**Turning-arm module for a school electronics kit**

**Who and why**
- Secondary pupils build barriers, levers and small cranes from plug-together modules. The kit lacks a module that turns to a commanded angle.
- Pupils should see the drive and how it is held.

**What it must do**
- Turn an arm through 180° at 600°/s, unloaded at 4.8 V.
- Give 0.06 N·m steadily and 0.18 N·m at stall.
- Lift 0.4 kg at a link point at least 12 mm from the shaft, when mounted on the kit's grid.

**What it must fit**
- Grid: two upright hexagonal pegs, 4.0 mm across flats, 5.5 mm high, 16 mm apart, points facing each other. Provisional sizes. On and off by hand.
- Cable: seven-contact SATA signal type, with 45 N of plugging or pulling. Pin order to be confirmed.
- Supply 5 V (4.8 to 6 V), at most 1 A. Command: 50 Hz pulses of 0.5 to 2.4 ms.
- Storage pocket: 55 × 40 × 38 mm high, with the arm anywhere in its travel.
- Mass: 25 g at most, for the class set's carrying case.

**Shared housing**
- Later sensor modules will use the same housing, with 1.6 mm boards about 20 mm wide, standing or lying.
- They close with the kit's clear U-shaped cover. It needs a groove 1.1 mm wide and 1.4 mm deep in facing walls 21 mm apart. The U is 21.9 mm high and 25.5 mm long outside.

**Use and service**
- Dry classrooms, frequent handling.
- A worn drive is changed with hand tools, without soldering.

**Business**
- 3,000 modules a year.
- Cost aim: €9 each, with tooling spread over three years.
- The maker builds circuit boards and buys in its plastics. Final assembly is by hand at one bench, without glue.

## Design

**What the arm asks for**

I start at the arm. A 9 g micro servo of the SG90 type comes with a single-arm horn whose outermost link hole is 14.4 mm from the shaft. There 0.4 kg needs 0.4 × 9.81 × 14.4 = 57 N·mm, just inside the 60 N·mm that I may ask for steadily. At stall the same hole pushes with 180 / 14.4 = 12.5 N, square to the arm wherever it stands. The innermost hole, 4.4 mm from the shaft, pushes with 180 / 4.4 = 41 N. That force sizes the structure; on 6 V it would be about a quarter higher.

A drive of our own would need moulded gears, a position sensor and a control board, and 9,000 modules in three years can't carry those tools at €9. I buy the servo complete. The metal-geared version is tougher, but weighs about 13.5 g and would take my 22 g estimate past 25 g. So I accept plastic gears. The output runs in a plain bearing 4.9 mm across and 4.3 mm long. At stall that is up to 41 / (4.9 × 4.3) = 1.9 MPa on average, more at its edge because the arm overhangs, so its wear is to be tested.

**A servo wider than its housing**

To lift a weight the shaft must lie level. The servo's case is 23.0 × 12.4 mm and the cover fixes 21 mm between the walls, so the case can't lie across. It stands on its short side, with the shaft pointing out of the open end.

The shaft is off the middle of the case, so I can put it high or low. High, it would be 22.4 mm above the grid, and the 16.4 mm arm tip would sweep to 38.8 mm, above the storage pocket. Low, it is at 11.6 mm: the sweep tops out at 28 mm, and a sideways push on the raised arm acts 26 mm above the grid, not 36.8 mm. The price is that the arm can't pass underneath. Its 180° runs from one side, over the top, to the other.

The housing is a round nose for the connector and two side walls, open between them above, below and at the end. It measures 41.3 × 27 × 24.5 mm. The servo's case stands 4 mm out of the top, so this module goes without the clear cover, and the drive stays in view.

**Two plates instead of a cradle**

A moulded cradle would hold the servo well, but it is a third mould. If that costs €8,000, it adds about €0.90 a module. Flat plates of unclad FR4, 1.6 mm thick, need only a routing file on the maker's own board line.

One plate at the servo's tabs isn't enough. The arm's force acts 11.9 mm in front of it and would twist it about its thin direction. A second plate 10.2 mm behind turns that moment into a pair of forces. At stall the outer plate carries up to 41 × 22.1 / 10.2 = 89 N, or 22 N on each of its four tenons. If it also took all the torque, that would add 180 / (4 × 12.8) = 3.5 N. About 26 N on a 3.8 × 1.6 mm tenon is 4.3 MPa in shear, which is little for FR4.

Each window is 0.08 mm tight on the case near its corners and relieved elsewhere, so the inner plate clears the label. Bought cases can vary by more, so a batch must be measured first. That plate also has a notch for the servo's lead. The outer plate rests against the tabs, and two M2 × 6 screws form their threads in the tab holes.

**Where to split the shell**

The plates need pockets in the inner faces of the walls, and the cover needs a groove there. In a one-piece shell all of these would be undercuts. I split it lengthwise down the middle, so each half leaves its mould sideways and its pockets, groove and connector window come straight out. Only the peg socket needs a slide. The halves are ABS: it takes a self-cut thread, and it doesn't swell with moisture as nylon does, which matters for fits of hundredths.

The pockets are crosses, three by three, so later boards can stand or lie. They are 1.6 mm deep in a 3 mm wall, which leaves 1.4 mm. In the four corner pockets six small ribs each bite 0.04 mm into a tenon. They are meant to take out play without asking the moulder for an exact pocket. But 1.6 mm laminate commonly varies by 0.1 mm or more, and a thin plate would sit loose: the ribs must stand higher.

One 2.5 × 10 mm screw closes the nose. A 5.2 mm spigot round it and a 1.5 mm pin beside it locate the halves. The open ends of the walls are tied only by the tenons' grip. There is also a narrow slit under the nose's top.

**Holding on to the grid**

Each half has one hexagonal socket, 4.1 mm across flats and 6 mm deep. A socket tight over its full depth would vary too much in grip, so only three ribs, 2.2 mm long at the top, touch the peg, 0.12 mm tight. I estimate 28 N of grip a socket, with a scatter of 13 to 40 N.

A downward load presses the plates' lower edges onto the grid, and the walls follow within about 0.1 mm. At stall the two sockets together then hold at most 41 × 11.1 / 24.3 = 19 N. An upward pull is worse, because the module levers about the back of its nose. At 3.9 N both sockets hold 3.9 × 44.8 / 9.4 = 19 N, about 13 N of it on the nearer one when the arm is level. At stall the nearer one would see about 41 N from the outermost hole and 109 N from the innermost, beyond its expected grip. It then relies on cocking on its peg. A lifted load mustn't depend on that, so the kit's building guide must have it hung to pull the arm down: 0.4 kg then asks only 3.9 × 11.1 / 24.3 = 1.8 N of the two sockets.

**Connector and lead**

The SATA plug sits on a 1.0 mm board in the nose. Soldered joints shouldn't position the board, so a notch in each side is pressed onto the block round a peg socket, 0.08 mm tight. Plugging loads the shorter side of each notch, about 1.4 mm of straight edge: 22.5 / (1.4 × 1.0) = 16 MPa, which ABS bears. Collars on the blocks hold the board down on two rails. They stand 0.15 mm behind the plug's housing, as a stop in an overload, and don't load the solder when the shell closes.

Only about 0.1 mm is free under the board. The plug's two legs therefore end inside their holes and are reflowed in paste with the contacts.

The servo's wires are 1.1 mm thick, so I choose a three-way JST ZH header at 1.5 mm pitch. It is rated 1 A, against 0.75 × 6 / 4.8 = 0.94 A at stall on 6 V. The lead is cut to about 35 mm. It runs under the servo, rises at the far side and arches down into the header, in bends of 3.3 mm or more. A 220 Ω resistor in the command line protects the controller's pin.

A jammed horn would draw 0.75 A or more for as long as it is held, and the hot motor could burn a pupil. So the red line runs through an electronic fuse, 2 × 2 × 1 mm, on the board beside the header. It is set to 0.6 A, above the 0.25 A or so that a third of stall torque takes and below a stall at 4.8 V. A start draws as much as a stall, so a capacitor delays the fuse by more than the 180 / 600 = 0.3 s of a full sweep. Stall torque lasts only for that delay. Once open, the fuse stays open until the supply is switched off.

**Assembly and service**

The lead is cut and its plug crimped on. The outer plate goes over the front of the servo and is screwed to the tabs, and the inner plate goes on from behind. Connector board and servo are pressed into the far half, the lead is plugged in, and the near half is pressed on and screwed. The horn goes on last, at a known commanded angle. To change a servo, the shell screw comes out and the near half comes off. Spares are supplied with the lead cut and its plug fitted, so the school needs no crimping tool.

**Check against the brief**

- Travel, speed and torque: met by the servo's ratings at 4.8 V, except that a trimmed arm may keep only 171°. The 0.18 N·m at stall lasts only until the fuse opens. The steady 0.06 N·m is a third of stall, and its heating is to be tested.
- 0.4 kg at 12 mm or more: met in torque at the 12.4 mm hole, with 0.4 × 9.81 × 12.4 = 49 of 60 N·mm; at 14.4 mm only narrowly, with 57. On the grid a downward load is held; an upward pull at stall exceeds the expected grip, so the sockets need a latch that a hand can release, which isn't drawn yet, and an upward or sideways pull is to be tested.
- Storage pocket: met, 47.4 × 32.8 × 34 mm over plug, horn screw and full sweep, in 55 × 40 × 38 mm.
- Mass: met by estimate, 22 of 25 g.
- Pegs: to be tested on a real grid before moulds are cut. A straight pull of about 56 N may be too much for small hands; the ribs must then be eased and the latch do the holding.
- Cable: the board's seat is sized for 45 N; the solder joints are to be tested. The pin order must be confirmed before boards are ordered.
- Supply and command: met for voltage and pulses; the current, about 0.94 A stalled on 6 V, is to be tested.
- Later boards and cover: pockets and groove are provided, but a lying board has 1.9 − 1.6 = 0.3 mm of play and needs ribs of its own; the cover's fit is to be tested.
- Visible drive: met.
- Frequent handling: not shown, as plastic teeth can strip. Would the buyer allow about 26.5 g for metal ones?
- Drive change: met for tools, with no soldering. Crushed ribs grip less after each opening, and how often they serve is to be tested.
- Cost: not costed. At €8,000 each, two moulds would take €1.78 of the €9; the rest needs quotes. The bought servo, the routed plates and the limit of two moulds serve it.

Besides the undrawn latch and the plates' low ribs, four weaknesses remain. A forced horn can strip its teeth, and a jammed one can overheat the motor. That could burn a pupil, and only the fuse on the connector board guards against it: its delay is to be tested before release, as is the heat of a jam that draws less than 0.6 A, and a lifted load sinks when it opens. The 20-tooth spline sets the arm only to within 9°, so the rest is trimmed in the command, which costs travel at one end. Would the buyer rather have 180 − 9 = 171° from level, or the full 180° starting up to 9° off it? Off the grid, less than 0.5 N on the arm tips the module.

design.py (build123d, millimetres) builds the pieces and their assembly, and ends with product, the parts list, where each made piece names the folder of its shop programs. Its other words: bodies: what moves as one, the first standing still; joins: how the copies of a body hold; joints: a tree, each at 0 in the pose drawn; cables: drawn only; order: each copy with the way it comes from, and how far; show: about six seconds of the product at work; stands: false if it is held, hung or bolted down; mounted: what a wall, door or bench holds; yearly: how many are made in a year; spec: the ratings, loads, sizes and flows of such a product; drives: what moves each axis; tools: tool points with their payload.

FILE: design.py
"""Plug-in classroom servo module: a bought 9 g micro servo between two glass-epoxy plates in a split shell with a SATA plug."""
import functools
import math

from build123d import *


DRAFT = 0.5  # degrees, on the long moulded walls; shallow pockets and seats have none
SLOPE = math.tan(math.radians(DRAFT))
LEAD_IN, ROOT_R = 0.3, 0.3
PRESS, RIB_PRESS, CRUSH_R = 0.04, 0.08, 0.5  # interference across a fit that a hand parts, and across one that stays; radius of crush ribs
UPRIGHT = (Align.CENTER, Align.CENTER, Align.MIN)
HANGING = (Align.CENTER, Align.CENTER, Align.MAX)

# ---- Shell. x runs from the centre of the nose to the horn; the halves meet at y = 0.
NOSE_R, SHELL_H, SHELL_END = 13.5, 24.5, 27.8
WALL_Y = 10.5  # inner face of the side walls
CORNER_R, EDGE_R, OPENING_R = 3.0, 1.0, 0.8
NOSE_WALL, FLOOR_T, DECK_T = 2.2, 1.35, 1.9
GROOVE_LIP, GROOVE_W, GROOVE_DEPTH, GROOVE_START = 1.2, 1.1, 1.4, 1.0  # takes the clear cover of the kit's other modules
POCKET_X, POCKET_Z, POCKET_DX, POCKET_DZ = 15.3, SHELL_H / 2, 5.1, 6.0  # middle and pitches of the 3 x 3 cross pockets
POCKET_L, POCKET_W, POCKET_DEPTH, POCKET_LEAD_IN = 4.1, 1.9, 1.6, 0.2
EJECTOR_PADS, EJECTOR_DEPTH = ((3.4, 19.4, 4.2), (23.9, 15.1, 2.4)), 0.05  # x, z, diameter
EJECTOR_D, EJECTOR_DZ = 2.4, 17.0  # four more, above and below the pockets
SLIT_Y, SLIT_H = 7.7, 0.6
WINDOW_Y, WINDOW_TOP = 8.45, 8.2
BOSS_X, BOSS_Z, RECESS_D, RECESS_EDGE_R = -5.5, 15.7, 5.6, 0.4
RECESS_WALL, RECESS_FLOOR, BOSS_D, SPIGOT_L = 1.3, 2.6, 5.2, 1.0
SHELL_SCREW_D, SHELL_SCREW_L, SHELL_HOLE_D, SHELL_PILOT_D, SHELL_PILOT_END = 2.5, 10, 2.8, 2.0, 9.5
DOWEL_X, DOWEL_Z, DOWEL_D, DOWEL_L, DOWEL_BOSS_D = -10.2, 10.3, 1.5, 1.8, 3.4
MOULD_PLAY = 0.15

# ---- Fixing: two hexagon sockets under the nose plug onto the pegs of the kit's grid; the pegs' size and pitch are assumed
# Short ribs at the top of each grip its peg; a lift at the horn cocks and locks both on their pegs.
PEG_AF, PEG_PITCH, PEG_PLAY = 4.0, 16.0, 0.1
PEG_RIBS, PEG_RIB_L, PEG_PRESS = 3, 2.2, 0.12  # the interference is across the ribs
SOCKET_X, SOCKET_H, SOCKET_ROOF = -3.1, 6.0, 1.1
BLOCK_W, BLOCK_R, COLLAR_H = 6.2, 0.8, 2.0  # the block round each socket, and its collar over the connector board
COLLAR_RIB_Y, COLLAR_RIB_PITCH = 7.0, 6.4

# ---- Connector board, on two rails of the floor; a notch in each side is pressed onto a socket's block
NOSE_BOARD_T, NOSE_BOARD_R, NOSE_BOARD_Y, NOSE_BOARD_END = 1.0, 11.0, 10.0, 4.2
NOSE_BOARD_Z = FLOOR_T + MOULD_PLAY
NOSE_BOARD_TOP = NOSE_BOARD_Z + NOSE_BOARD_T
RAIL_XS, ROUTER_R = (-9.2, -0.6), 0.5

# ---- SATA signal plug (Serial ATA, 7 contacts), right-angled, with shroud and latch hood
SATA_X, SATA_L, SATA_W, SATA_DEPTH = -13.6, 6.6, 16.4, 5.4
SATA_STEPS = ((-8.2, -6.7, 4.4), (-6.7, -5.2, 4.9), (-5.2, 5.5, 5.45), (5.5, 8.2, 4.9))  # y from, y to, height
SATA_FLOOR, SATA_ROOF, SATA_SIDE = 0.7, 0.45, 0.8
TONGUE_W, TONGUE_T, TONGUE_Z, TONGUE_SETBACK, KEY_W, KEY_H = 10.4, 1.23, 2.5, 0.2, 1.15, 2.4
CONTACTS, CONTACT_PITCH, CONTACT_W, CONTACT_T, TAIL_L = 7, 1.27, 0.84, 0.2, 1.3
LOCK_X, LOCK_Y, LOCK_W, LOCK_T, LOCK_HOLE_D = -7.6, 5.8, 0.9, 0.3, 1.1  # legs, reflowed in paste within the board's holes so that its underside stays flat
COLLAR_W = 2 * (SOCKET_X - SATA_X - SATA_L - MOULD_PLAY)  # the collars stand just behind the plug's housing, as its stop in an overload

# ---- Header and lead plug (JST ZH, B3B-ZR-SM4-TF and ZHR-3, 3 ways), whose crimp contacts take the servo's own wires
HEADER_X, HEADER_L, HEADER_W, HEADER_H, HEADER_FLOOR = -0.9, 3.7, 7.5, 5.95, 2.05
PLUG_L, PLUG_W, PLUG_H, PLUG_KEY, PLUG_LEAD_IN = 2.4, 4.8, 5.0, 0.25, 0.15
PLUG_FLANGE, PLUG_FLANGE_W = 0.8, 6.0
WAY_PITCH, WAY_OFFSET, WAY_T, WAY_H, WAY_TAIL = 1.5, -0.45, 0.5, 5.2, 2.9  # the row of pins lies off the middle, toward their tails

# ---Electronic fuse in the supply line, beside the header and clear of the lead; the board's small resistors and capacitors aren't drawn
FUSE_X, FUSE_Y, FUSE_W, FUSE_H = 2.4, -3.0, 2.0, 1.0

# ---- Servo, SG90 type, bought complete with its horn. Its own z runs along the shaft from the base, its own x from the output toward the motor.
SERVO_X, SERVO_MID_Z = 2.0, 17.0  # place of its base and of its middle in the module
CASE_L, CASE_W, CASE_R, CASE_EDGE_R = 23.0, 12.4, 0.7, 0.3
CASE_START = -6.1
CASE_MID = CASE_START + CASE_L / 2
AXIS_Z = SERVO_MID_Z - CASE_MID
BASE_Z, DECK_Z, SHOULDER_Z, DRUM_Z, SEAM = 5.1, 15.2, 21.8, 26.3, 0.15  # the base cover and the top case part at the first two
DRUM_D, TOWER_X, TOWER_D, BLEND_R = 12.0, 6.0, 6.1, 0.4
DRUM_RECESS_D, DRUM_RECESS_DEPTH = 7.6, 0.2
TAB_SPAN, TAB_W, TAB_T, TAB_PITCH, TAB_HOLE_D, TAB_SLOT = 32.4, 12.0, 2.4, 28.0, 1.7, 1.1
TAB_POCKET, TAB_POCKET_DEPTH, TAB_POCKET_PITCH, TAB_POCKET_Y = 2.9, 1.3, 27.6, 3.5
M2_D, M2_L, M2_HEAD_D, M2_HEAD_H = 2.0, 6.0, 3.8, 1.5  # one screw for the tabs and the horn
CASE_SCREW_INSET, CASE_SCREW_D, CASE_SCREW_L, CASE_HEAD_D, CASE_HEAD_H, CASE_RECESS_R = 1.35, 1.0, 18.0, 1.8, 0.5, 1.0
CASE_SCREWS = [(CASE_MID + i * (CASE_L / 2 - CASE_SCREW_INSET), j * (CASE_W / 2 - CASE_SCREW_INSET)) for i in (-1, 1) for j in (-1, 1)]
LABEL_L, LABEL_H, LABEL_T, LABEL_R, LABEL_Z = 19.0, 13.4, 0.08, 0.6, 8.1
JOURNAL_D, JOURNAL_PLAY = 4.9, 0.04
SPLINE_TEETH, SPLINE_D, SPLINE_ROOT_D, SPLINE_L, SPLINE_END = 20, 4.8, 4.4, 2.9, 29.4  # micro servo spline
TRAVEL = 180
MOTOR_X, MOTOR_Z, MOTOR_D, MOTOR_FLATS, MOTOR_L, MOTOR_CAP_L = 11.6, 2.9, 10.0, 8.0, 11.3, 0.7  # its can lies in view under the translucent case
CRIMP_W, CRIMP_T, CRIMP_H, CRIMP_PITCH = 0.7, 0.4, 1.3, 1.7
LEAD_D, LEAD_Z, LEAD_INSIDE, LEAD_PLAY = 1.1, 5.5, 1.0, 0.4  # a ribbon of three wires, AWG 28, and its notch
LEAD_W, LEAD_BEND_R = 3 * LEAD_D, 3 * LEAD_D
LEAD_RISE_X, LEAD_RISE_Y, LEAD_RISE_DX, LEAD_RISE_DY = 1.9, 8.6, 0.6, 1.0  # where the wires rise in the module, and their steps
LEAD_FAN = 15  # degrees by which they part under the case

# ---- Horn
HUB_D, HUB_H, ARM_T, ARM_ROOT_W, ARM_TIP_D, ARM_L = 7.0, 4.0, 1.4, 5.4, 4.0, 14.4
HORN_DROOP = 4  # degrees under the level at the start of the travel, as the spline happens to stand
LINK_HOLES, LINK_HOLE_D, LINK_PITCH = 6, 1.0, 2.0
HORN_BORE_L, HORN_WEB, HORN_RECESS_D, HORN_HOLE_D = 2.4, 0.9, 4.6, 2.2
HORN_PILOT_D = 1.6
HORN_Z = SPLINE_END - HORN_BORE_L

# ---- Plates
PLATE_W, PLATE_H, PLATE_T, PLATE_R = 20.3, 34.0, 1.6, 2.2
WINDOW_RELIEF, WINDOW_LAND, RELIEF_D, PLATE_HOLE_D = 0.15, 2.0, 1.0, 2.2
TENON_W, TENON_SPAN = 3.8, 2 * (WALL_Y + POCKET_DEPTH)  # the tenons end on the pockets' floors
TENON_RIB_PITCH = 3.0


def polar(r, degrees):
    return r * math.cos(math.radians(degrees)), r * math.sin(math.radians(degrees))


def drafted(section, amount):
    """An extrusion whose sides lean in by the draft."""
    face = section.face()
    way = face.normal_at() * amount
    prism = Solid.extrude(face, way)
    sides = [f for f in prism.faces() if abs(f.normal_at().dot(way.normalized())) < 0.5]
    return prism.draft(sides, Plane(face.center(), z_dir=way), DRAFT)


def crush_rib(length):
    """A round rib along z from its tapered nose. It is sunk in a wall, and its crest stands CRUSH_R off its axis."""
    with BuildPart() as rib:
        Cylinder(CRUSH_R, length, align=UPRIGHT)
        chamfer(rib.edges().group_by(Axis.Z)[0], LEAD_IN)
    return rib.part


# ======== Shell ========
def across(y):
    """The plane at y with the module's x and z as its axes; positive amounts go toward -y."""
    return Plane.XZ.offset(-y)


def along_y(x, y, z, side=1):
    """A place whose z points along the module's y, toward the far wall or (side = -1) the near one."""
    return Plane(origin=(x, y, z), x_dir=(1, 0, 0), z_dir=(0, side, 0))


def cross_boss(x, z, d):
    """A boss from the seam into the far wall of the nose, which widens toward its root."""
    with BuildPart() as boss:
        with Locations(along_y(x, 0, z)):
            Cone(d / 2, d / 2 + NOSE_R * SLOPE, NOSE_R, align=UPRIGHT)
        Cylinder(NOSE_R - NOSE_WALL / 2, SHELL_H, align=UPRIGHT, mode=Mode.INTERSECT)
    return boss.part


def block_plan(width=BLOCK_W):
    """The block round the far socket, from above: pointed like the hexagon, and running on into the wall."""
    slant = math.tan(math.radians(30))
    tip = PEG_PITCH / 2 - BLOCK_W * slant
    with BuildSketch() as plan:
        with Locations((SOCKET_X, 0)):
            Polygon((0, tip), (width / 2, tip + width / 2 * slant), (width / 2, NOSE_R), (-width / 2, NOSE_R), (-width / 2, tip + width / 2 * slant), align=None)
        fillet(plan.vertices().sort_by(Axis.Y)[:3], BLOCK_R)
    return plan.sketch


def socket_block():
    """It holds the socket and fills a notch of the connector board; ribs under its collar press that board onto its rails."""
    top, collar_z = SOCKET_H + SOCKET_ROOF, NOSE_BOARD_TOP + MOULD_PLAY
    with BuildPart() as block:
        extrude(Plane.XY.offset(FLOOR_T / 2) * block_plan(), top)
        split(bisect_by=Plane((0, PEG_PITCH / 2, top), z_dir=(0, -SLOPE, 1)), keep=Keep.BOTTOM)
        extrude(Plane.XY.offset(collar_z) * block_plan(COLLAR_W), COLLAR_H)
        with Locations(along_y(SOCKET_X, COLLAR_RIB_Y, NOSE_BOARD_TOP - RIB_PRESS / 2 + CRUSH_R)), GridLocations(COLLAR_RIB_PITCH, 0, 2, 1):
            add(crush_rib(NOSE_R / 2))
        Cylinder(NOSE_R - NOSE_WALL / 2, SHELL_H, align=UPRIGHT, mode=Mode.INTERSECT)
    return block.part


@functools.cache
def peg_socket():
    """The room for the far peg, with its lead-in and the ribs that grip the peg."""
    flat = (PEG_AF + PEG_PLAY) / 2
    with BuildPart() as room:
        with BuildSketch():
            RegularPolygon(flat, 6, major_radius=False, rotation=30)
        extrude(amount=SOCKET_H)
        with BuildSketch():
            RegularPolygon(flat + LEAD_IN, 6, major_radius=False, rotation=30)
        extrude(amount=2 * LEAD_IN, taper=45)
        with Locations((0, 0, SOCKET_H - PEG_RIB_L)), PolarLocations((PEG_AF - PEG_PRESS) / 2 + CRUSH_R, PEG_RIBS):
            add(crush_rib(SOCKET_H), mode=Mode.SUBTRACT)
    return Pos(SOCKET_X, PEG_PITCH / 2) * room.part


@functools.cache
def shell_form():
    """The outside of the far half, before it is hollowed. Top, bottom and end lean in from the seam."""
    with BuildPart() as form:
        with BuildSketch(mode=Mode.PRIVATE) as side:
            with Locations((-2 * NOSE_R, 0)):
                Rectangle(2 * NOSE_R + SHELL_END, SHELL_H, align=Align.MIN)
            fillet(side.vertices().group_by(Axis.X)[-1], CORNER_R)
        add(drafted(across(0) * side.sketch, -NOSE_R - 1))
        with BuildSketch(Plane.XY.offset(-1)):
            Circle(NOSE_R)
            Rectangle(SHELL_END + 1, 2 * NOSE_R, align=(Align.MIN, Align.CENTER))
        extrude(amount=SHELL_H + 2, mode=Mode.INTERSECT)
        fillet([e for e in form.edges() if e.center().Y > 1 and not (e.length < SHELL_H and 2 < e.center().Z < SHELL_H - 2 and e.center().X < 1) and (e.center().X < 1 or e.center().Y > NOSE_R - 0.01)], EDGE_R)
    return form.part


@functools.cache
def shell_half():
    """What both halves share, drawn as the far one."""
    rise = WALL_Y * SLOPE
    with BuildPart() as room:
        with BuildSketch(Plane.YZ):
            Polygon((0, FLOOR_T), (WALL_Y, FLOOR_T + rise), (WALL_Y, SHELL_H - DECK_T - rise), (0, SHELL_H - DECK_T), align=None)
        extrude(amount=NOSE_R, both=True)
        Cylinder(NOSE_R - NOSE_WALL, SHELL_H, align=UPRIGHT, mode=Mode.INTERSECT)
        fillet([e for e in room.edges() if e.center().Y > 1 and e.bounding_box().size.Z < 1], ROOT_R)
    with BuildPart() as half:
        add(shell_form())
        add(room.part, mode=Mode.SUBTRACT)
        with BuildSketch() as opening:
            Polygon((0, 0), (SHELL_END + 1, 0), (SHELL_END + 1, WALL_Y), (rise, WALL_Y), align=None)
            fillet(opening.vertices().group_by(Axis.Y)[-1].sort_by(Axis.X)[0], OPENING_R)
        extrude(amount=SHELL_H, mode=Mode.SUBTRACT)
        # window for the plug, and the slit under the top edge
        with BuildSketch(Plane.YZ.offset(BOSS_X - 1)) as mouths:
            Polygon((0, FLOOR_T), (WINDOW_Y, FLOOR_T + WINDOW_Y * SLOPE), (WINDOW_Y, WINDOW_TOP - WINDOW_Y * SLOPE), (0, WINDOW_TOP), align=None)
            top, lean = SHELL_H - DECK_T, SLIT_Y * SLOPE
            slit = Polygon((0, top - SLIT_H - lean), (SLIT_Y, top - SLIT_H), (SLIT_Y, top - lean), (0, top), align=None)
            fillet(slit.vertices().group_by(Axis.X)[-1], SLIT_H / 3)
        extrude(amount=-NOSE_R, mode=Mode.SUBTRACT)
        # cover groove and cross pockets
        with BuildSketch(across(WALL_Y)):
            for inset, mode in ((GROOVE_LIP, Mode.ADD), (GROOVE_LIP + GROOVE_W, Mode.SUBTRACT)):
                with Locations((0, SHELL_H / 2)):
                    RectangleRounded(2 * (SHELL_END - rise - inset), SHELL_H - 2 * (rise + inset), CORNER_R - inset, mode=mode)
            with Locations((GROOVE_START, 0)):
                Rectangle(SHELL_END, SHELL_H, align=Align.MIN, mode=Mode.INTERSECT)
        extrude(amount=-GROOVE_DEPTH, mode=Mode.SUBTRACT)
        with BuildSketch(across(WALL_Y)):
            with Locations((POCKET_X, POCKET_Z)), GridLocations(POCKET_DX, POCKET_DZ, 3, 3):
                Rectangle(POCKET_L, POCKET_W)
                Rectangle(POCKET_W, POCKET_L)
        extrude(amount=-POCKET_DEPTH, mode=Mode.SUBTRACT)
        chamfer(half.edges(Select.LAST).group_by(Axis.Y)[0], POCKET_LEAD_IN)
        # six crush ribs in each corner pocket grip a plate's tenon
        rib = crush_rib(POCKET_DEPTH)
        with Locations(along_y(POCKET_X, WALL_Y + POCKET_LEAD_IN, POCKET_Z)), GridLocations(2 * POCKET_DX, 2 * POCKET_DZ, 2, 2):
            with GridLocations(PLATE_T - RIB_PRESS + 2 * CRUSH_R, TENON_RIB_PITCH, 2, 2):
                add(rib)
            with GridLocations(0, TENON_W - RIB_PRESS + 2 * CRUSH_R, 1, 2):
                add(rib)
        with BuildSketch(across(WALL_Y)):
            for x, z, d in EJECTOR_PADS:
                with Locations((x, z)):
                    Circle(d / 2)
            with Locations((POCKET_X, POCKET_Z)), GridLocations(POCKET_DX, EJECTOR_DZ, 2, 2):
                Circle(EJECTOR_D / 2)
        extrude(amount=-EJECTOR_DEPTH, mode=Mode.SUBTRACT)
        # rails of the connector board, and the socket for the kit's peg
        with Locations([along_y(x, 0, NOSE_BOARD_Z - CRUSH_R) for x in RAIL_XS]):
            add(crush_rib(WINDOW_Y + LEAD_IN))
        add(socket_block())
        add(peg_socket(), mode=Mode.SUBTRACT)
        add(cross_boss(DOWEL_X, DOWEL_Z, DOWEL_BOSS_D))
    return half.part


@functools.cache
def near_shell_form():
    """The outside of the near half: the far one's mirror image, with the well."""
    with BuildPart() as form:
        add(mirror(shell_form(), Plane.XZ, mode=Mode.PRIVATE))
        with Locations(along_y(BOSS_X, -RECESS_FLOOR, BOSS_Z, -1)):
            Cone(RECESS_D / 2 - NOSE_R * SLOPE, RECESS_D / 2, NOSE_R, align=UPRIGHT, mode=Mode.SUBTRACT)
        fillet([e for e in form.edges(Select.LAST) if e.center().Y < -NOSE_R / 2 - 2 and e.geom_type != GeomType.LINE and abs(e.center().Z - BOSS_Z) < RECESS_D], RECESS_EDGE_R)
    return form.part


def make_far_shell():
    with BuildPart() as shell:
        add(shell_half())
        add(cross_boss(BOSS_X, BOSS_Z, BOSS_D))
        for x, z, d, length in ((BOSS_X, BOSS_Z, BOSS_D, SPIGOT_L), (DOWEL_X, DOWEL_Z, DOWEL_D, DOWEL_L)):
            with BuildSketch(across(0)):
                with Locations((x, z)):
                    Circle(d / 2)
            extrude(amount=length)
            chamfer(shell.edges(Select.LAST).group_by(Axis.Y)[0], LEAD_IN)
        depth = SPIGOT_L + SHELL_PILOT_END
        with Locations(along_y(BOSS_X, -SPIGOT_L, BOSS_Z)):
            Cone(SHELL_PILOT_D / 2 + depth * SLOPE / 2, SHELL_PILOT_D / 2 - depth * SLOPE / 2, depth, align=UPRIGHT, mode=Mode.SUBTRACT)
            Cone(SHELL_PILOT_D / 2 + LEAD_IN, SHELL_PILOT_D / 2, LEAD_IN, align=UPRIGHT, mode=Mode.SUBTRACT)
    return shell.part


def make_near_shell():
    with BuildPart() as shell:
        add(shell_half())
        add(cross_boss(BOSS_X, BOSS_Z, RECESS_D + 2 * RECESS_WALL))
        mirror(about=Plane.XZ, mode=Mode.REPLACE)
        add(near_shell_form(), mode=Mode.INTERSECT)
        for x, z, d, depth in ((BOSS_X, BOSS_Z, BOSS_D, SPIGOT_L), (DOWEL_X, DOWEL_Z, DOWEL_D, DOWEL_L + 0.5)):
            r = (d + MOULD_PLAY) / 2
            with Locations(along_y(x, 0, z, -1)):
                Cylinder(r, depth, align=UPRIGHT, mode=Mode.SUBTRACT)
                Cone(r + LEAD_IN, r, LEAD_IN, align=UPRIGHT, mode=Mode.SUBTRACT)
        with BuildSketch(across(0)):
            with Locations((BOSS_X, BOSS_Z)):
                Circle(SHELL_HOLE_D / 2)
        extrude(amount=RECESS_FLOOR, mode=Mode.SUBTRACT)
    return shell.part


# ======== Plates: own x is the module's y, own y its height ========
def plate_edge():
    """Four tenons are pressed into the upper and lower pockets of the side walls."""
    with BuildSketch() as outline:
        RectangleRounded(PLATE_W, PLATE_H, PLATE_R)
        with Locations((0, POCKET_Z - SERVO_MID_Z)), GridLocations(0, 2 * POCKET_DZ, 1, 2):
            RectangleRounded(TENON_SPAN, TENON_W, ROUTER_R)
        roots = [v for v in outline.vertices() if abs(abs(v.X) - PLATE_W / 2) < 1e-6 and abs(v.Y) < PLATE_H / 2 - PLATE_R - 0.1]
        with Locations([(v.X, v.Y + math.copysign(RELIEF_D / 2, (v.Y - POCKET_Z + SERVO_MID_Z) % (2 * POCKET_DZ) - POCKET_DZ)) for v in roots]):
            Circle(RELIEF_D / 2, mode=Mode.SUBTRACT)
    return outline.sketch


def plate_window():
    """A push fit on the servo beside its four corners; relieved over the label and between them, and run out for the cutter."""
    w, h, back = CASE_W - RIB_PRESS, CASE_L - RIB_PRESS, RELIEF_D / 2 * math.cos(math.radians(45)) - 0.05
    with BuildSketch() as window:
        Rectangle(w, h)
        RectangleRounded(CASE_W + 2 * WINDOW_RELIEF, LABEL_L + 2 * WINDOW_RELIEF + ROUTER_R, ROUTER_R)
        RectangleRounded(CASE_W - 2 * WINDOW_LAND, CASE_L + 2 * WINDOW_RELIEF, ROUTER_R)
        with GridLocations(w - 2 * back, h - 2 * back, 2, 2):
            Circle(RELIEF_D / 2)
    return window.sketch


def inner_plate_outline():
    with BuildSketch() as outline:
        add(plate_edge())
        add(plate_window(), mode=Mode.SUBTRACT)
        with Locations((0, -CASE_L / 2)):  # lets the plate slide over the servo's lead
            RectangleRounded(LEAD_W + 2 * ROUTER_R, 2 * (LEAD_D + ROUTER_R), ROUTER_R, mode=Mode.SUBTRACT)
    return outline.sketch


def outer_plate_outline():
    with BuildSketch() as outline:
        add(plate_edge())
        add(plate_window(), mode=Mode.SUBTRACT)
        with GridLocations(0, TAB_PITCH, 1, 2):
            Circle(PLATE_HOLE_D / 2, mode=Mode.SUBTRACT)
    return outline.sketch


def make_inner_plate():
    with BuildPart() as plate:
        extrude(inner_plate_outline(), PLATE_T)
    return plate.part


def make_outer_plate():
    with BuildPart() as plate:
        extrude(outer_plate_outline(), PLATE_T)
    return plate.part


# ======== Connector board, bare ========
def connector_board_outline():
    with BuildSketch() as outline:
        with Locations((NOSE_BOARD_END, 0)):
            Rectangle(NOSE_BOARD_END + NOSE_R, 2 * NOSE_BOARD_Y, align=(Align.MAX, Align.CENTER))
        with BuildSketch(mode=Mode.INTERSECT):
            Circle(NOSE_BOARD_R)
            Rectangle(NOSE_R, 2 * NOSE_BOARD_R, align=(Align.MIN, Align.CENTER))
        notch = Pos(0, -MOULD_PLAY) * block_plan(BLOCK_W - RIB_PRESS)
        add([notch, mirror(notch, Plane.XZ, mode=Mode.PRIVATE)], mode=Mode.SUBTRACT)
        fillet([v for v in outline.vertices() if abs(v.Y) > PEG_PITCH / 2], ROUTER_R)
    return outline.sketch


def make_connector_board():
    with BuildPart() as board:
        extrude(connector_board_outline(), NOSE_BOARD_T)
        with Locations((LOCK_X, 0)), GridLocations(0, 2 * LOCK_Y, 1, 2):
            Hole(LOCK_HOLE_D / 2)
    return board.part


# ======== The bought servo: case and output, with the label, screws and motor that show. Gears, potentiometer and controller aren't drawn
def case_outline(inset=0.0):
    with BuildSketch() as outline:
        with Locations((CASE_MID, 0)):
            RectangleRounded(CASE_L - 2 * inset, CASE_W - 2 * inset, CASE_R - inset)
    return outline.sketch


def can_section():
    with BuildSketch() as section:
        Circle(MOTOR_D / 2)
        Rectangle(MOTOR_FLATS, MOTOR_D, mode=Mode.INTERSECT)
    return section.sketch


def make_servo_case():
    with BuildPart() as case:
        extrude(case_outline(), SHOULDER_Z)
        fillet(case.edges().filter_by(Plane.XY), CASE_EDGE_R)
        with BuildSketch(Plane.XY.offset(DRUM_Z)) as drum:  # the drum over the output gear and the tower over the gear pin
            Circle(DRUM_D / 2)
            with Locations((TOWER_X, 0)):
                Circle(TOWER_D / 2)
            fillet([v for v in drum.vertices() if abs(v.Y) > 1], BLEND_R)
        extrude(amount=SHOULDER_Z - CASE_EDGE_R - DRUM_Z)
        fillet(case.edges().group_by(Axis.Z)[-1], CASE_EDGE_R)
        with BuildSketch(Plane.XY.offset(BASE_Z), Plane.XY.offset(DECK_Z)):  # seams
            add(case_outline())
            add(case_outline(SEAM), mode=Mode.SUBTRACT)
        extrude(amount=-SEAM, mode=Mode.SUBTRACT)
        with BuildSketch(Plane.XY.offset(DECK_Z)):  # tabs with slotted holes
            with Locations((CASE_MID, 0)):
                RectangleRounded(TAB_SPAN, TAB_W, CASE_EDGE_R)
                with GridLocations(TAB_PITCH, 0, 2, 1):
                    Circle(TAB_HOLE_D / 2, mode=Mode.SUBTRACT)
                with GridLocations(TAB_SPAN, 0, 2, 1):
                    Rectangle(TAB_SPAN - TAB_PITCH, TAB_SLOT, mode=Mode.SUBTRACT)
        extrude(amount=TAB_T)
        with BuildSketch(Plane.XY.offset(DECK_Z)):  # the tabs are cored out from below
            with Locations((CASE_MID, 0)), GridLocations(TAB_POCKET_PITCH, 2 * TAB_POCKET_Y, 2, 2):
                RectangleRounded(TAB_POCKET, TAB_POCKET, CASE_EDGE_R)
        extrude(amount=TAB_POCKET_DEPTH, mode=Mode.SUBTRACT)
        with BuildSketch():  # the screw heads lie in the corners
            reach = CASE_SCREW_INSET + CASE_RECESS_R
            with Locations((CASE_MID, 0)), GridLocations(CASE_L, CASE_W, 2, 2):
                RectangleRounded(2 * reach, 2 * reach, CASE_RECESS_R)
        extrude(amount=CASE_HEAD_H, mode=Mode.SUBTRACT)
        with Locations(CASE_SCREWS):
            Cylinder(CASE_SCREW_D / 2, CASE_HEAD_H + CASE_SCREW_L, align=UPRIGHT, mode=Mode.SUBTRACT)
        with Locations((0, 0, DRUM_Z)):  # bearing of the output
            CounterBoreHole((JOURNAL_D + JOURNAL_PLAY) / 2, DRUM_RECESS_D / 2, DRUM_RECESS_DEPTH, DRUM_Z - SHOULDER_Z)
        with Locations((CASE_START, 0, LEAD_Z)):  # the lead's way in, and the motor's room
            Box(MOTOR_X - CASE_START, LEAD_W + LEAD_PLAY, LEAD_D + LEAD_PLAY, align=(Align.MIN, Align.CENTER, Align.CENTER), mode=Mode.SUBTRACT)
        extrude(Pos(MOTOR_X, 0, MOTOR_Z - MOTOR_CAP_L) * can_section(), MOTOR_CAP_L + MOTOR_L, mode=Mode.SUBTRACT)
    return case.part


def spline(grow=0.0):
    """The output's serration, 4.8 mm with 20 teeth."""
    pitch = 360 / SPLINE_TEETH
    corners = ((SPLINE_ROOT_D, -0.4), (SPLINE_D, -0.1), (SPLINE_D, 0.1), (SPLINE_ROOT_D, 0.4))
    with BuildSketch() as teeth:
        Polygon([polar((d + grow) / 2, pitch * (k + share)) for k in range(SPLINE_TEETH) for d, share in corners], align=None)
    return teeth.sketch


def make_servo_output():
    top = SPLINE_END - SHOULDER_Z
    with BuildPart() as output:
        Cylinder(JOURNAL_D / 2, top - SPLINE_L, align=UPRIGHT)
        extrude(Pos(0, 0, top) * Rot(0, 0, HORN_DROOP) * spline(), -SPLINE_L)
        with BuildSketch(Plane.XZ):  # lead-in for the horn
            Polygon((SPLINE_ROOT_D / 2 - 0.1, top), (SPLINE_D / 2 + 0.1, top - 0.4), (SPLINE_D / 2 + 0.1, top), align=None)
        revolve(axis=Axis.Z, mode=Mode.SUBTRACT)
        with Locations((0, 0, top)):
            CounterSinkHole(HORN_PILOT_D / 2, HORN_PILOT_D / 2 + LEAD_IN, M2_L, 90)
    return output.part


def make_label():
    with BuildPart() as label:
        with BuildSketch():
            RectangleRounded(LABEL_L, LABEL_H, LABEL_R)
        extrude(amount=LABEL_T)
    return label.part


def make_motor_end_cap():
    """The can's rim is crimped beside its four lugs."""
    with BuildPart() as cap:
        extrude(can_section(), -MOTOR_CAP_L)
        with GridLocations(MOTOR_FLATS - CRIMP_T, CRIMP_PITCH, 2, 2):
            Box(CRIMP_T, CRIMP_W, CRIMP_H, align=UPRIGHT)
    return cap.part


def make_motor_can():
    with BuildPart() as can:
        extrude(can_section(), MOTOR_L)
        fillet(can.edges().group_by(Axis.Z)[-1], 0.5)
        add(make_motor_end_cap(), mode=Mode.SUBTRACT)
    return can.part


def make_horn():
    """Its arm lies along its own +y."""
    with BuildPart() as horn:
        with BuildSketch(Plane.XY.offset(HUB_H)):
            Polygon((ARM_ROOT_W / 2, 0), (ARM_TIP_D / 2, ARM_L), (-ARM_TIP_D / 2, ARM_L), (-ARM_ROOT_W / 2, 0), align=None)
            with Locations((0, ARM_L)):
                Circle(ARM_TIP_D / 2)
        extrude(amount=-ARM_T)
        Cone(HUB_D / 2 - HUB_H * SLOPE, HUB_D / 2, HUB_H, align=UPRIGHT)
        with Locations([(0, ARM_L - k * LINK_PITCH) for k in range(LINK_HOLES)]):
            Hole(LINK_HOLE_D / 2)
        extrude(spline(-PRESS), HORN_BORE_L, mode=Mode.SUBTRACT)
        Cone(SPLINE_D / 2 + 0.1, SPLINE_ROOT_D / 2 - 0.1, 0.4, align=UPRIGHT, mode=Mode.SUBTRACT)
        Hole(HORN_HOLE_D / 2)
        with Locations((0, 0, HORN_BORE_L + HORN_WEB)):
            Cylinder(HORN_RECESS_D / 2, HUB_H, align=UPRIGHT, mode=Mode.SUBTRACT)
    return horn.part


# ======== Screws and connectors ========
def pan_screw(d, length, head_d, head_h, point):
    """A cross-recessed pan head on z = 0; the tip narrows over the length point."""
    with BuildPart() as screw:
        Cylinder(head_d / 2, head_h, align=UPRIGHT)
        fillet(screw.edges().group_by(Axis.Z)[-1], head_h / 2)
        Cylinder(d / 2, length, align=HANGING)
        chamfer(screw.edges().group_by(Axis.Z)[0], min(point, 0.4 * d), point, reference=screw.faces().sort_by(Axis.Z)[0])
        for plane in (Plane.XZ, Plane.YZ):
            with BuildSketch(plane):
                Polygon((-0.3 * head_d, head_h), (-0.08 * head_d, 0.2 * head_h), (0.08 * head_d, 0.2 * head_h), (0.3 * head_d, head_h), align=None)
            extrude(amount=0.07 * head_d, both=True, mode=Mode.SUBTRACT)
    return screw.part


def make_tab_screw():
    return pan_screw(M2_D, M2_L, M2_HEAD_D, M2_HEAD_H, 0.2)


def make_case_screw():
    return pan_screw(CASE_SCREW_D, CASE_SCREW_L, CASE_HEAD_D, CASE_HEAD_H, 0.3)


def make_shell_screw():
    return pan_screw(SHELL_SCREW_D, SHELL_SCREW_L, 1.9 * SHELL_SCREW_D, 0.83 * SHELL_SCREW_D, 0.8 * SHELL_SCREW_D)


def make_horn_screw():
    return make_tab_screw()


def make_sata_contact():
    """A blade under the tongue that steps down behind the housing to its solder tail."""
    front, back = TONGUE_SETBACK + 0.5, SATA_L + CONTACT_T
    with BuildPart() as contact:
        with BuildSketch(Plane.XZ):
            Polygon((front, TONGUE_Z), (SATA_L, TONGUE_Z), (SATA_L, 0), (SATA_L + TAIL_L, 0), (SATA_L + TAIL_L, CONTACT_T), (back, CONTACT_T), (back, TONGUE_Z + CONTACT_T), (front, TONGUE_Z + CONTACT_T), align=None)
        extrude(amount=CONTACT_W / 2, both=True)
    return contact.part


def make_sata_leg():
    """Pressed into the back wall of the housing and soldered through the board."""
    with BuildPart() as leg:
        with Locations((0, 0, TONGUE_Z)):
            Box(LOCK_T, LOCK_W, TONGUE_Z + NOSE_BOARD_T - MOULD_PLAY, align=HANGING)
    return leg.part


def make_sata_housing():
    """Its mouth is at x = 0 and its underside on z = 0."""
    with BuildPart() as housing:
        with BuildSketch(Plane.YZ):
            for y0, y1, h in SATA_STEPS:
                with Locations((y0, 0)):
                    Rectangle(y1 - y0, h, align=Align.MIN)
        extrude(amount=SATA_L)
        with BuildSketch(Plane.YZ):
            for y0, y1, h in SATA_STEPS:
                y0, y1 = (y0 + SATA_ROOF * (y0 < 0) - SATA_ROOF * (y0 > 0), y1 + SATA_ROOF * (y1 < 0) - SATA_ROOF * (y1 > 0))
                with Locations((y0, SATA_FLOOR)):
                    Rectangle(y1 - y0, h - SATA_ROOF - SATA_FLOOR, align=Align.MIN)
            Rectangle(SATA_W - 2 * SATA_SIDE, SATA_W, mode=Mode.INTERSECT)
        extrude(amount=SATA_DEPTH, mode=Mode.SUBTRACT)
        with BuildSketch(Plane.YZ.offset(TONGUE_SETBACK)):  # L-shaped tongue
            with Locations((TONGUE_W / 2, TONGUE_Z + TONGUE_T)):
                Rectangle(TONGUE_W, TONGUE_T, align=Align.MAX)
                Rectangle(KEY_W, KEY_H, align=Align.MAX)
        extrude(amount=SATA_DEPTH)
        with Locations([(0, y, 0) for y in CONTACT_YS]):
            add(make_sata_contact(), mode=Mode.SUBTRACT)
        with Locations((LOCK_X - SATA_X, 0, 0)), GridLocations(0, 2 * LOCK_Y, 1, 2):
            add(make_sata_leg(), mode=Mode.SUBTRACT)
    return housing.part


def plug_section(grow=0.0):
    with BuildSketch() as section:
        Rectangle(PLUG_L + grow, PLUG_W + grow)
        with Locations((PLUG_L / 2, 0)), GridLocations(0, PLUG_W - 2, 1, 2):  # keys
            Rectangle(2 * PLUG_KEY, 0.6)
    return section.sketch


def make_header_pin():
    with BuildPart() as pin:
        Box(WAY_T, WAY_T, WAY_H, align=UPRIGHT)
        Box(WAY_TAIL, WAY_T, CONTACT_T, align=(Align.MAX, Align.CENTER, Align.MIN))
    return pin.part


def make_header():
    with BuildPart() as header:
        Box(HEADER_L, HEADER_W, HEADER_H, align=UPRIGHT)
        extrude(Plane.XY.offset(HEADER_FLOOR) * plug_section(), HEADER_H, mode=Mode.SUBTRACT)
        with Locations((WAY_OFFSET, 0)), GridLocations(0, WAY_PITCH, 1, 3):
            add(make_header_pin(), mode=Mode.SUBTRACT)
    return header.part


def make_fuse():
    with BuildPart() as fuse:
        Box(FUSE_W, FUSE_W, FUSE_H, align=UPRIGHT)
    return fuse.part


def make_lead_plug():
    with BuildPart() as plug:
        extrude(plug_section(PRESS), PLUG_H)
        chamfer(plug.edges().group_by(Axis.Z)[0], PLUG_LEAD_IN)
        with Locations((0, 0, PLUG_H)):  # flange to pull it by
            Box(PLUG_L + PRESS, PLUG_FLANGE_W, PLUG_FLANGE, align=HANGING)
        with Locations((WAY_OFFSET, 0)), GridLocations(0, WAY_PITCH, 1, 3):  # sockets
            Box(WAY_T, WAY_T, WAY_H - HEADER_FLOOR + 0.3, align=UPRIGHT, mode=Mode.SUBTRACT)
    return plug.part


CONTACT_YS = [(k - (CONTACTS - 1) / 2) * CONTACT_PITCH - KEY_W / 2 for k in range(CONTACTS)]
SERVO = Location(Plane(origin=(SERVO_X, 0, AXIS_Z), x_dir=(0, 0, 1), z_dir=(1, 0, 0)))


def in_servo(x=0.0, y=0.0, z=0.0):
    return SERVO * Pos(x, y, z)


def plate_place(column):
    return Location(Plane.YZ.shift_origin((0, 0, SERVO_MID_Z)).offset(POCKET_X + column * POCKET_DX - PLATE_T / 2))


if __name__ == "__main__":
    tab_screw, case_screw, contact, leg, header_pin = make_tab_screw(), make_case_screw(), make_sata_contact(), make_sata_leg(), make_header_pin()
    assembly = Compound(children=[
        Pos(0, 0, 0) * make_far_shell(),  # Far shell-1
        Pos(0, 0, 0) * make_near_shell(),  # Near shell-1
        Pos(BOSS_X, -RECESS_FLOOR, BOSS_Z) * Rot(90, 0, 0) * make_shell_screw(),  # Shell screw-1
        plate_place(-1) * make_inner_plate(),  # Inner plate-1
        plate_place(1) * make_outer_plate(),  # Outer plate-1
        *[in_servo(CASE_MID + i * TAB_PITCH / 2, 0, DECK_Z + TAB_T + PLATE_T) * tab_screw for i in (1, -1)],  # Tab screw
        in_servo() * make_servo_case(),  # Servo case-1
        in_servo(z=SHOULDER_Z) * make_servo_output(),  # Servo output-1
        *[in_servo(x, y, CASE_HEAD_H) * Rot(180, 0, 0) * case_screw for x, y in CASE_SCREWS],  # Case screw
        in_servo(CASE_MID, CASE_W / 2, LABEL_Z) * Rot(-90, 0, 0) * make_label(),  # Label-1
        in_servo(MOTOR_X, 0, MOTOR_Z) * make_motor_can(),  # Motor can-1
        in_servo(MOTOR_X, 0, MOTOR_Z) * make_motor_end_cap(),  # Motor end cap-1
        in_servo(z=HORN_Z) * Rot(0, 0, HORN_DROOP) * make_horn(),  # Horn-1
        in_servo(z=SPLINE_END + HORN_WEB) * make_horn_screw(),  # Horn screw-1
        Pos(0, 0, NOSE_BOARD_Z) * make_connector_board(),  # Connector board-1
        Pos(SATA_X, 0, NOSE_BOARD_TOP) * make_sata_housing(),  # SATA housing-1
        *[Pos(SATA_X, y, NOSE_BOARD_TOP) * contact for y in CONTACT_YS],  # SATA contact
        *[Pos(LOCK_X, j * LOCK_Y, NOSE_BOARD_TOP) * leg for j in (-1, 1)],  # SATA leg
        Pos(HEADER_X, 0, NOSE_BOARD_TOP) * make_header(),  # Header-1
        *[Pos(HEADER_X + WAY_OFFSET, k * WAY_PITCH, NOSE_BOARD_TOP) * header_pin for k in (-1, 0, 1)],  # Header pin
        Pos(HEADER_X, 0, NOSE_BOARD_TOP + HEADER_FLOOR) * make_lead_plug(),  # Lead plug-1
        Pos(FUSE_X, FUSE_Y, NOSE_BOARD_TOP) * make_fuse(),  # Fuse-1
    ])


# ======== The product ========
def spot(x=0.0, y=0.0, z=0.0):
    """A point of the servo, in the module's frame."""
    return [SERVO_X + z, -y, AXIS_Z + x]


def made(folder, material, finish):
    return {"folder": folder, "material": material, "finish": finish}


def put(names, way=None, travel=20):
    names = [names] if isinstance(names, str) else names
    return {"put": names, "from": way, "travel": travel} if way else {"put": names}


def copies(name, count):
    return [f"{name}-{k + 1}" for k in range(count)]


FRONT, BACK, UP, DOWN, NEAR = [1, 0, 0], [-1, 0, 0], [0, 0, 1], [0, 0, -1], [0, -1, 0]
GREY, BLUE, WHITE, EPOXY = "#bdbdbb plastic", "translucent #1c1c6e plastic", "#e8e6ee plastic", "#a8a85c plastic"
SG90 = "micro servo SG90, 9 g, 180 degrees, 4.8 to 6 V, 0.18 N m and 0.75 A stalled, 60 degrees in 0.1 s"
SATA = "SATA 7-pin right-angle signal plug with shroud, 1.5 A a contact"
HEADER = "JST ZH header B3B-ZR-SM4-TF, 3 ways, 1 A"
M2_SCREW = {"bought": "thread-forming pan head screw M2x6, cross recess", "material": "steel", "finish": "nickel", "grams": 0.22,
            "threads": [{"male": True, "d": M2_D, "pitch": -0.4, "from": [0, 0, 0], "to": [0, 0, -M2_L]}]}
SHELLS, PLATES = ["Far shell-1", "Near shell-1"], ["Inner plate-1", "Outer plate-1"]


def lead_wire(k, colour):
    """The servo's own lead, cut short: out of the notch, under the case to its far corner, up, and in an arch down into the plug."""
    r, up, down = LEAD_BEND_R, Vector(UP), Vector(DOWN)
    start = Vector(spot(CASE_START + LEAD_INSIDE, -k * LEAD_D, LEAD_Z))
    rise = Vector(LEAD_RISE_X + k * LEAD_RISE_DX, LEAD_RISE_Y + k * LEAD_RISE_DY, start.Z)
    end = Vector(HEADER_X + WAY_OFFSET, -k * WAY_PITCH, NOSE_BOARD_TOP + HEADER_FLOOR + PLUG_H)
    foot = Vector(rise.X, rise.Y, end.Z)
    run, half_span = (rise - start).normalized(), (end - foot) / 2
    leave, arrive = (run.rotate(Axis.Z, side * k * LEAD_FAN) for side in (-1, 1))
    way = ((start, down), (start + (down + leave) * r, leave), (rise + (down - arrive) * r, arrive), (rise, up),
           (foot, up), (foot + half_span + up * half_span.length, half_span.normalized()), (end, down))
    return {"d": LEAD_D, "finish": f"{colour} plastic", "through": [["frame", list(point), list(heading)] for point, heading in way]}


product = {
    "name": "Plug-in classroom servo module, 180 degrees",
    "yearly": 3000,  # modules of a school kit
    "pieces": {
        "Far shell": made("far_shell", "ABS", GREY),
        "Near shell": made("near_shell", "ABS", GREY),
        "Inner plate": made("inner_plate", "FR4", EPOXY),
        "Outer plate": made("outer_plate", "FR4", EPOXY),
        "Connector board": made("connector_board", "FR4", "green plastic"),
        "Servo case": {"bought": SG90, "material": "ABS", "finish": BLUE, "grams": 4.1},  # with the gears and the controller inside it
        "Servo output": {"bought": SG90, "material": "acetal (POM)", "finish": WHITE, "grams": 0.2},
        "Case screw": {"bought": SG90, "material": "steel", "finish": "nickel", "grams": 0.12},
        "Label": {"bought": SG90, "material": "PET", "finish": "black plastic", "grams": 0.02},
        "Motor can": {"bought": SG90, "material": "steel", "finish": "zinc steel", "grams": 4.0},
        "Motor end cap": {"bought": SG90, "material": "PA6", "finish": "black plastic", "grams": 0.2},
        "Horn": {"bought": "single-arm horn for a 4.8 mm spline of 20 teeth", "material": "PA6", "finish": WHITE, "grams": 0.2},
        "SATA housing": {"bought": SATA, "material": "PA6-GF30", "finish": "#b01820 plastic", "grams": 0.5},
        "SATA contact": {"bought": SATA, "material": "brass", "finish": "gold", "grams": 0.015},
        "SATA leg": {"bought": SATA, "material": "brass", "finish": "tin", "grams": 0.01},
        "Header": {"bought": HEADER, "material": "PA6", "finish": "ivory plastic", "grams": 0.15},
        "Header pin": {"bought": HEADER, "material": "brass", "finish": "tin", "grams": 0.01},
        "Fuse": {"bought": "electronic fuse, TPS25947 type, latching circuit breaker with set delay, QFN 2x2 mm, set to 0.6 A", "material": "FR4", "finish": "black plastic", "grams": 0.01},  # its body is filled epoxy, about as dense as FR4
        "Lead plug": {"bought": "JST ZH plug ZHR-3 with contacts SZH-002T-P0.5, 3 ways, 1 A", "material": "PA6", "finish": "white plastic", "grams": 0.1},
        "Shell screw": {"bought": f"TAPPING {SHELL_SCREW_D:g}x{SHELL_SCREW_L:g}"},
        "Horn screw": M2_SCREW,
        "Tab screw": M2_SCREW,
    },
    "bodies": {
        "frame": ["Far shell-1"],
        "horn": ["Servo output-1", "Horn-1", "Horn screw-1"],
    },
    "joins": [
        *[[name, shell, "press"] for name in PLATES + ["Connector board-1"] for shell in SHELLS],
        *[[plate, "Servo case-1", "press"] for plate in PLATES],
        ["Horn-1", "Servo output-1", "press"],
        # the header's two metal tabs are soldered as well; they are drawn as part of its body
        *[[name, "Connector board-1", "solder"] for name in copies("SATA contact", CONTACTS) + copies("SATA leg", 2) + copies("Header pin", 3) + ["Fuse-1"]],
        ["Lead plug-1", "Header-1", "press"],  # a friction lock; the crimp contacts inside the plug aren't drawn
    ],
    "joints": [  # the range is the controller's; the servo's own stops lie a few degrees beyond each end
        {"name": "horn", "type": "hinge", "on": "frame", "moves": "horn", "at": spot(z=DRUM_Z - 1), "axis": BACK, "range": [0, TRAVEL]},
    ],
    # the servo's ratings at 4.8 V; it bears a third of its stall torque steadily
    "drives": [{"joint": "horn", "by": ["Servo case-1", "Servo output-1"], "rated": 0.06, "peak": 0.18, "speed": 600, "brake": False}],
    "tools": [{"on": "Horn-1", "at": spot(*polar(ARM_L, 90 + HORN_DROOP), HORN_Z + HUB_H - ARM_T / 2), "payload_kg": 0.4}],
    # Supply: 5 V (4.8 to 6), 1 A, from the kit's controller through the SATA plug, the connector board with its fuse and header, and the lead (red +, brown -).
    # Servo: 0.75 A stalled; its own controller chip drives its motor and reads its potentiometer.
    # Command: 50 Hz pulses of 0.5 to 2.4 ms, through a 220 ohm resistor on the connector board and the orange wire.
    # The fuse opens when more than 0.6 A lasts, and stays open until the supply is switched off.
    # There is no brake or stop button: the kit's controller limits the current, and cuts pulses or supply.
    "cables": [lead_wire(k, colour) for k, colour in ((-1, "orange"), (0, "red"), (1, "brown"))],
    "order": [
        put("Far shell-1"),
        {"group": "connector", "steps": [
            put("Connector board-1"),
            put(["SATA housing-1", *copies("SATA contact", CONTACTS), *copies("SATA leg", 2)], UP),
            put(["Header-1", *copies("Header pin", 3)], UP),
            put("Fuse-1", UP)]},
        {"group": "servo", "steps": [
            put(["Servo case-1", "Servo output-1", *copies("Case screw", 4), "Label-1", "Motor can-1", "Motor end cap-1"]),
            put("Outer plate-1", FRONT),
            put(copies("Tab screw", 2), FRONT, 10),
            put("Inner plate-1", BACK)]},
        put("@connector", NEAR, 25),
        put("@servo", NEAR, 25),
        {"put": ["Lead plug-1"], "path": [[0, 0, HEADER_H - HEADER_FLOOR + LEAD_IN], [0, -20, 0]]},  # it hangs on the servo's lead
        put("Near shell-1", NEAR),
        put("Shell screw-1", NEAR, 25),
        put("Horn-1", FRONT, 10),
        put("Horn screw-1", FRONT, 10),
    ],
    "show": [
        {"move": {"horn": TRAVEL}, "seconds": 1.6},
        {"move": {"horn": TRAVEL / 2}, "seconds": 0.9},
        {"move": {"horn": TRAVEL * 3 / 4}, "seconds": 0.6},
        {"move": {"horn": TRAVEL / 4}, "seconds": 0.9},
        {"move": {"horn": TRAVEL}, "seconds": 1.0},
        {"move": {"horn": 0}, "seconds": 1.2},
    ],
    "stands": False, "mounted": SHELLS,  # at work, both sockets are plugged onto the kit's grid, which takes the servo's reaction
    "spec": {
        "grams": 22,
        "volts": 5,
        "loads": [{"joint": "horn", "newton_metres": 0.18}, *({"on": "SATA housing-1", "newtons": 45, "way": way} for way in (FRONT, BACK))],
    },
}
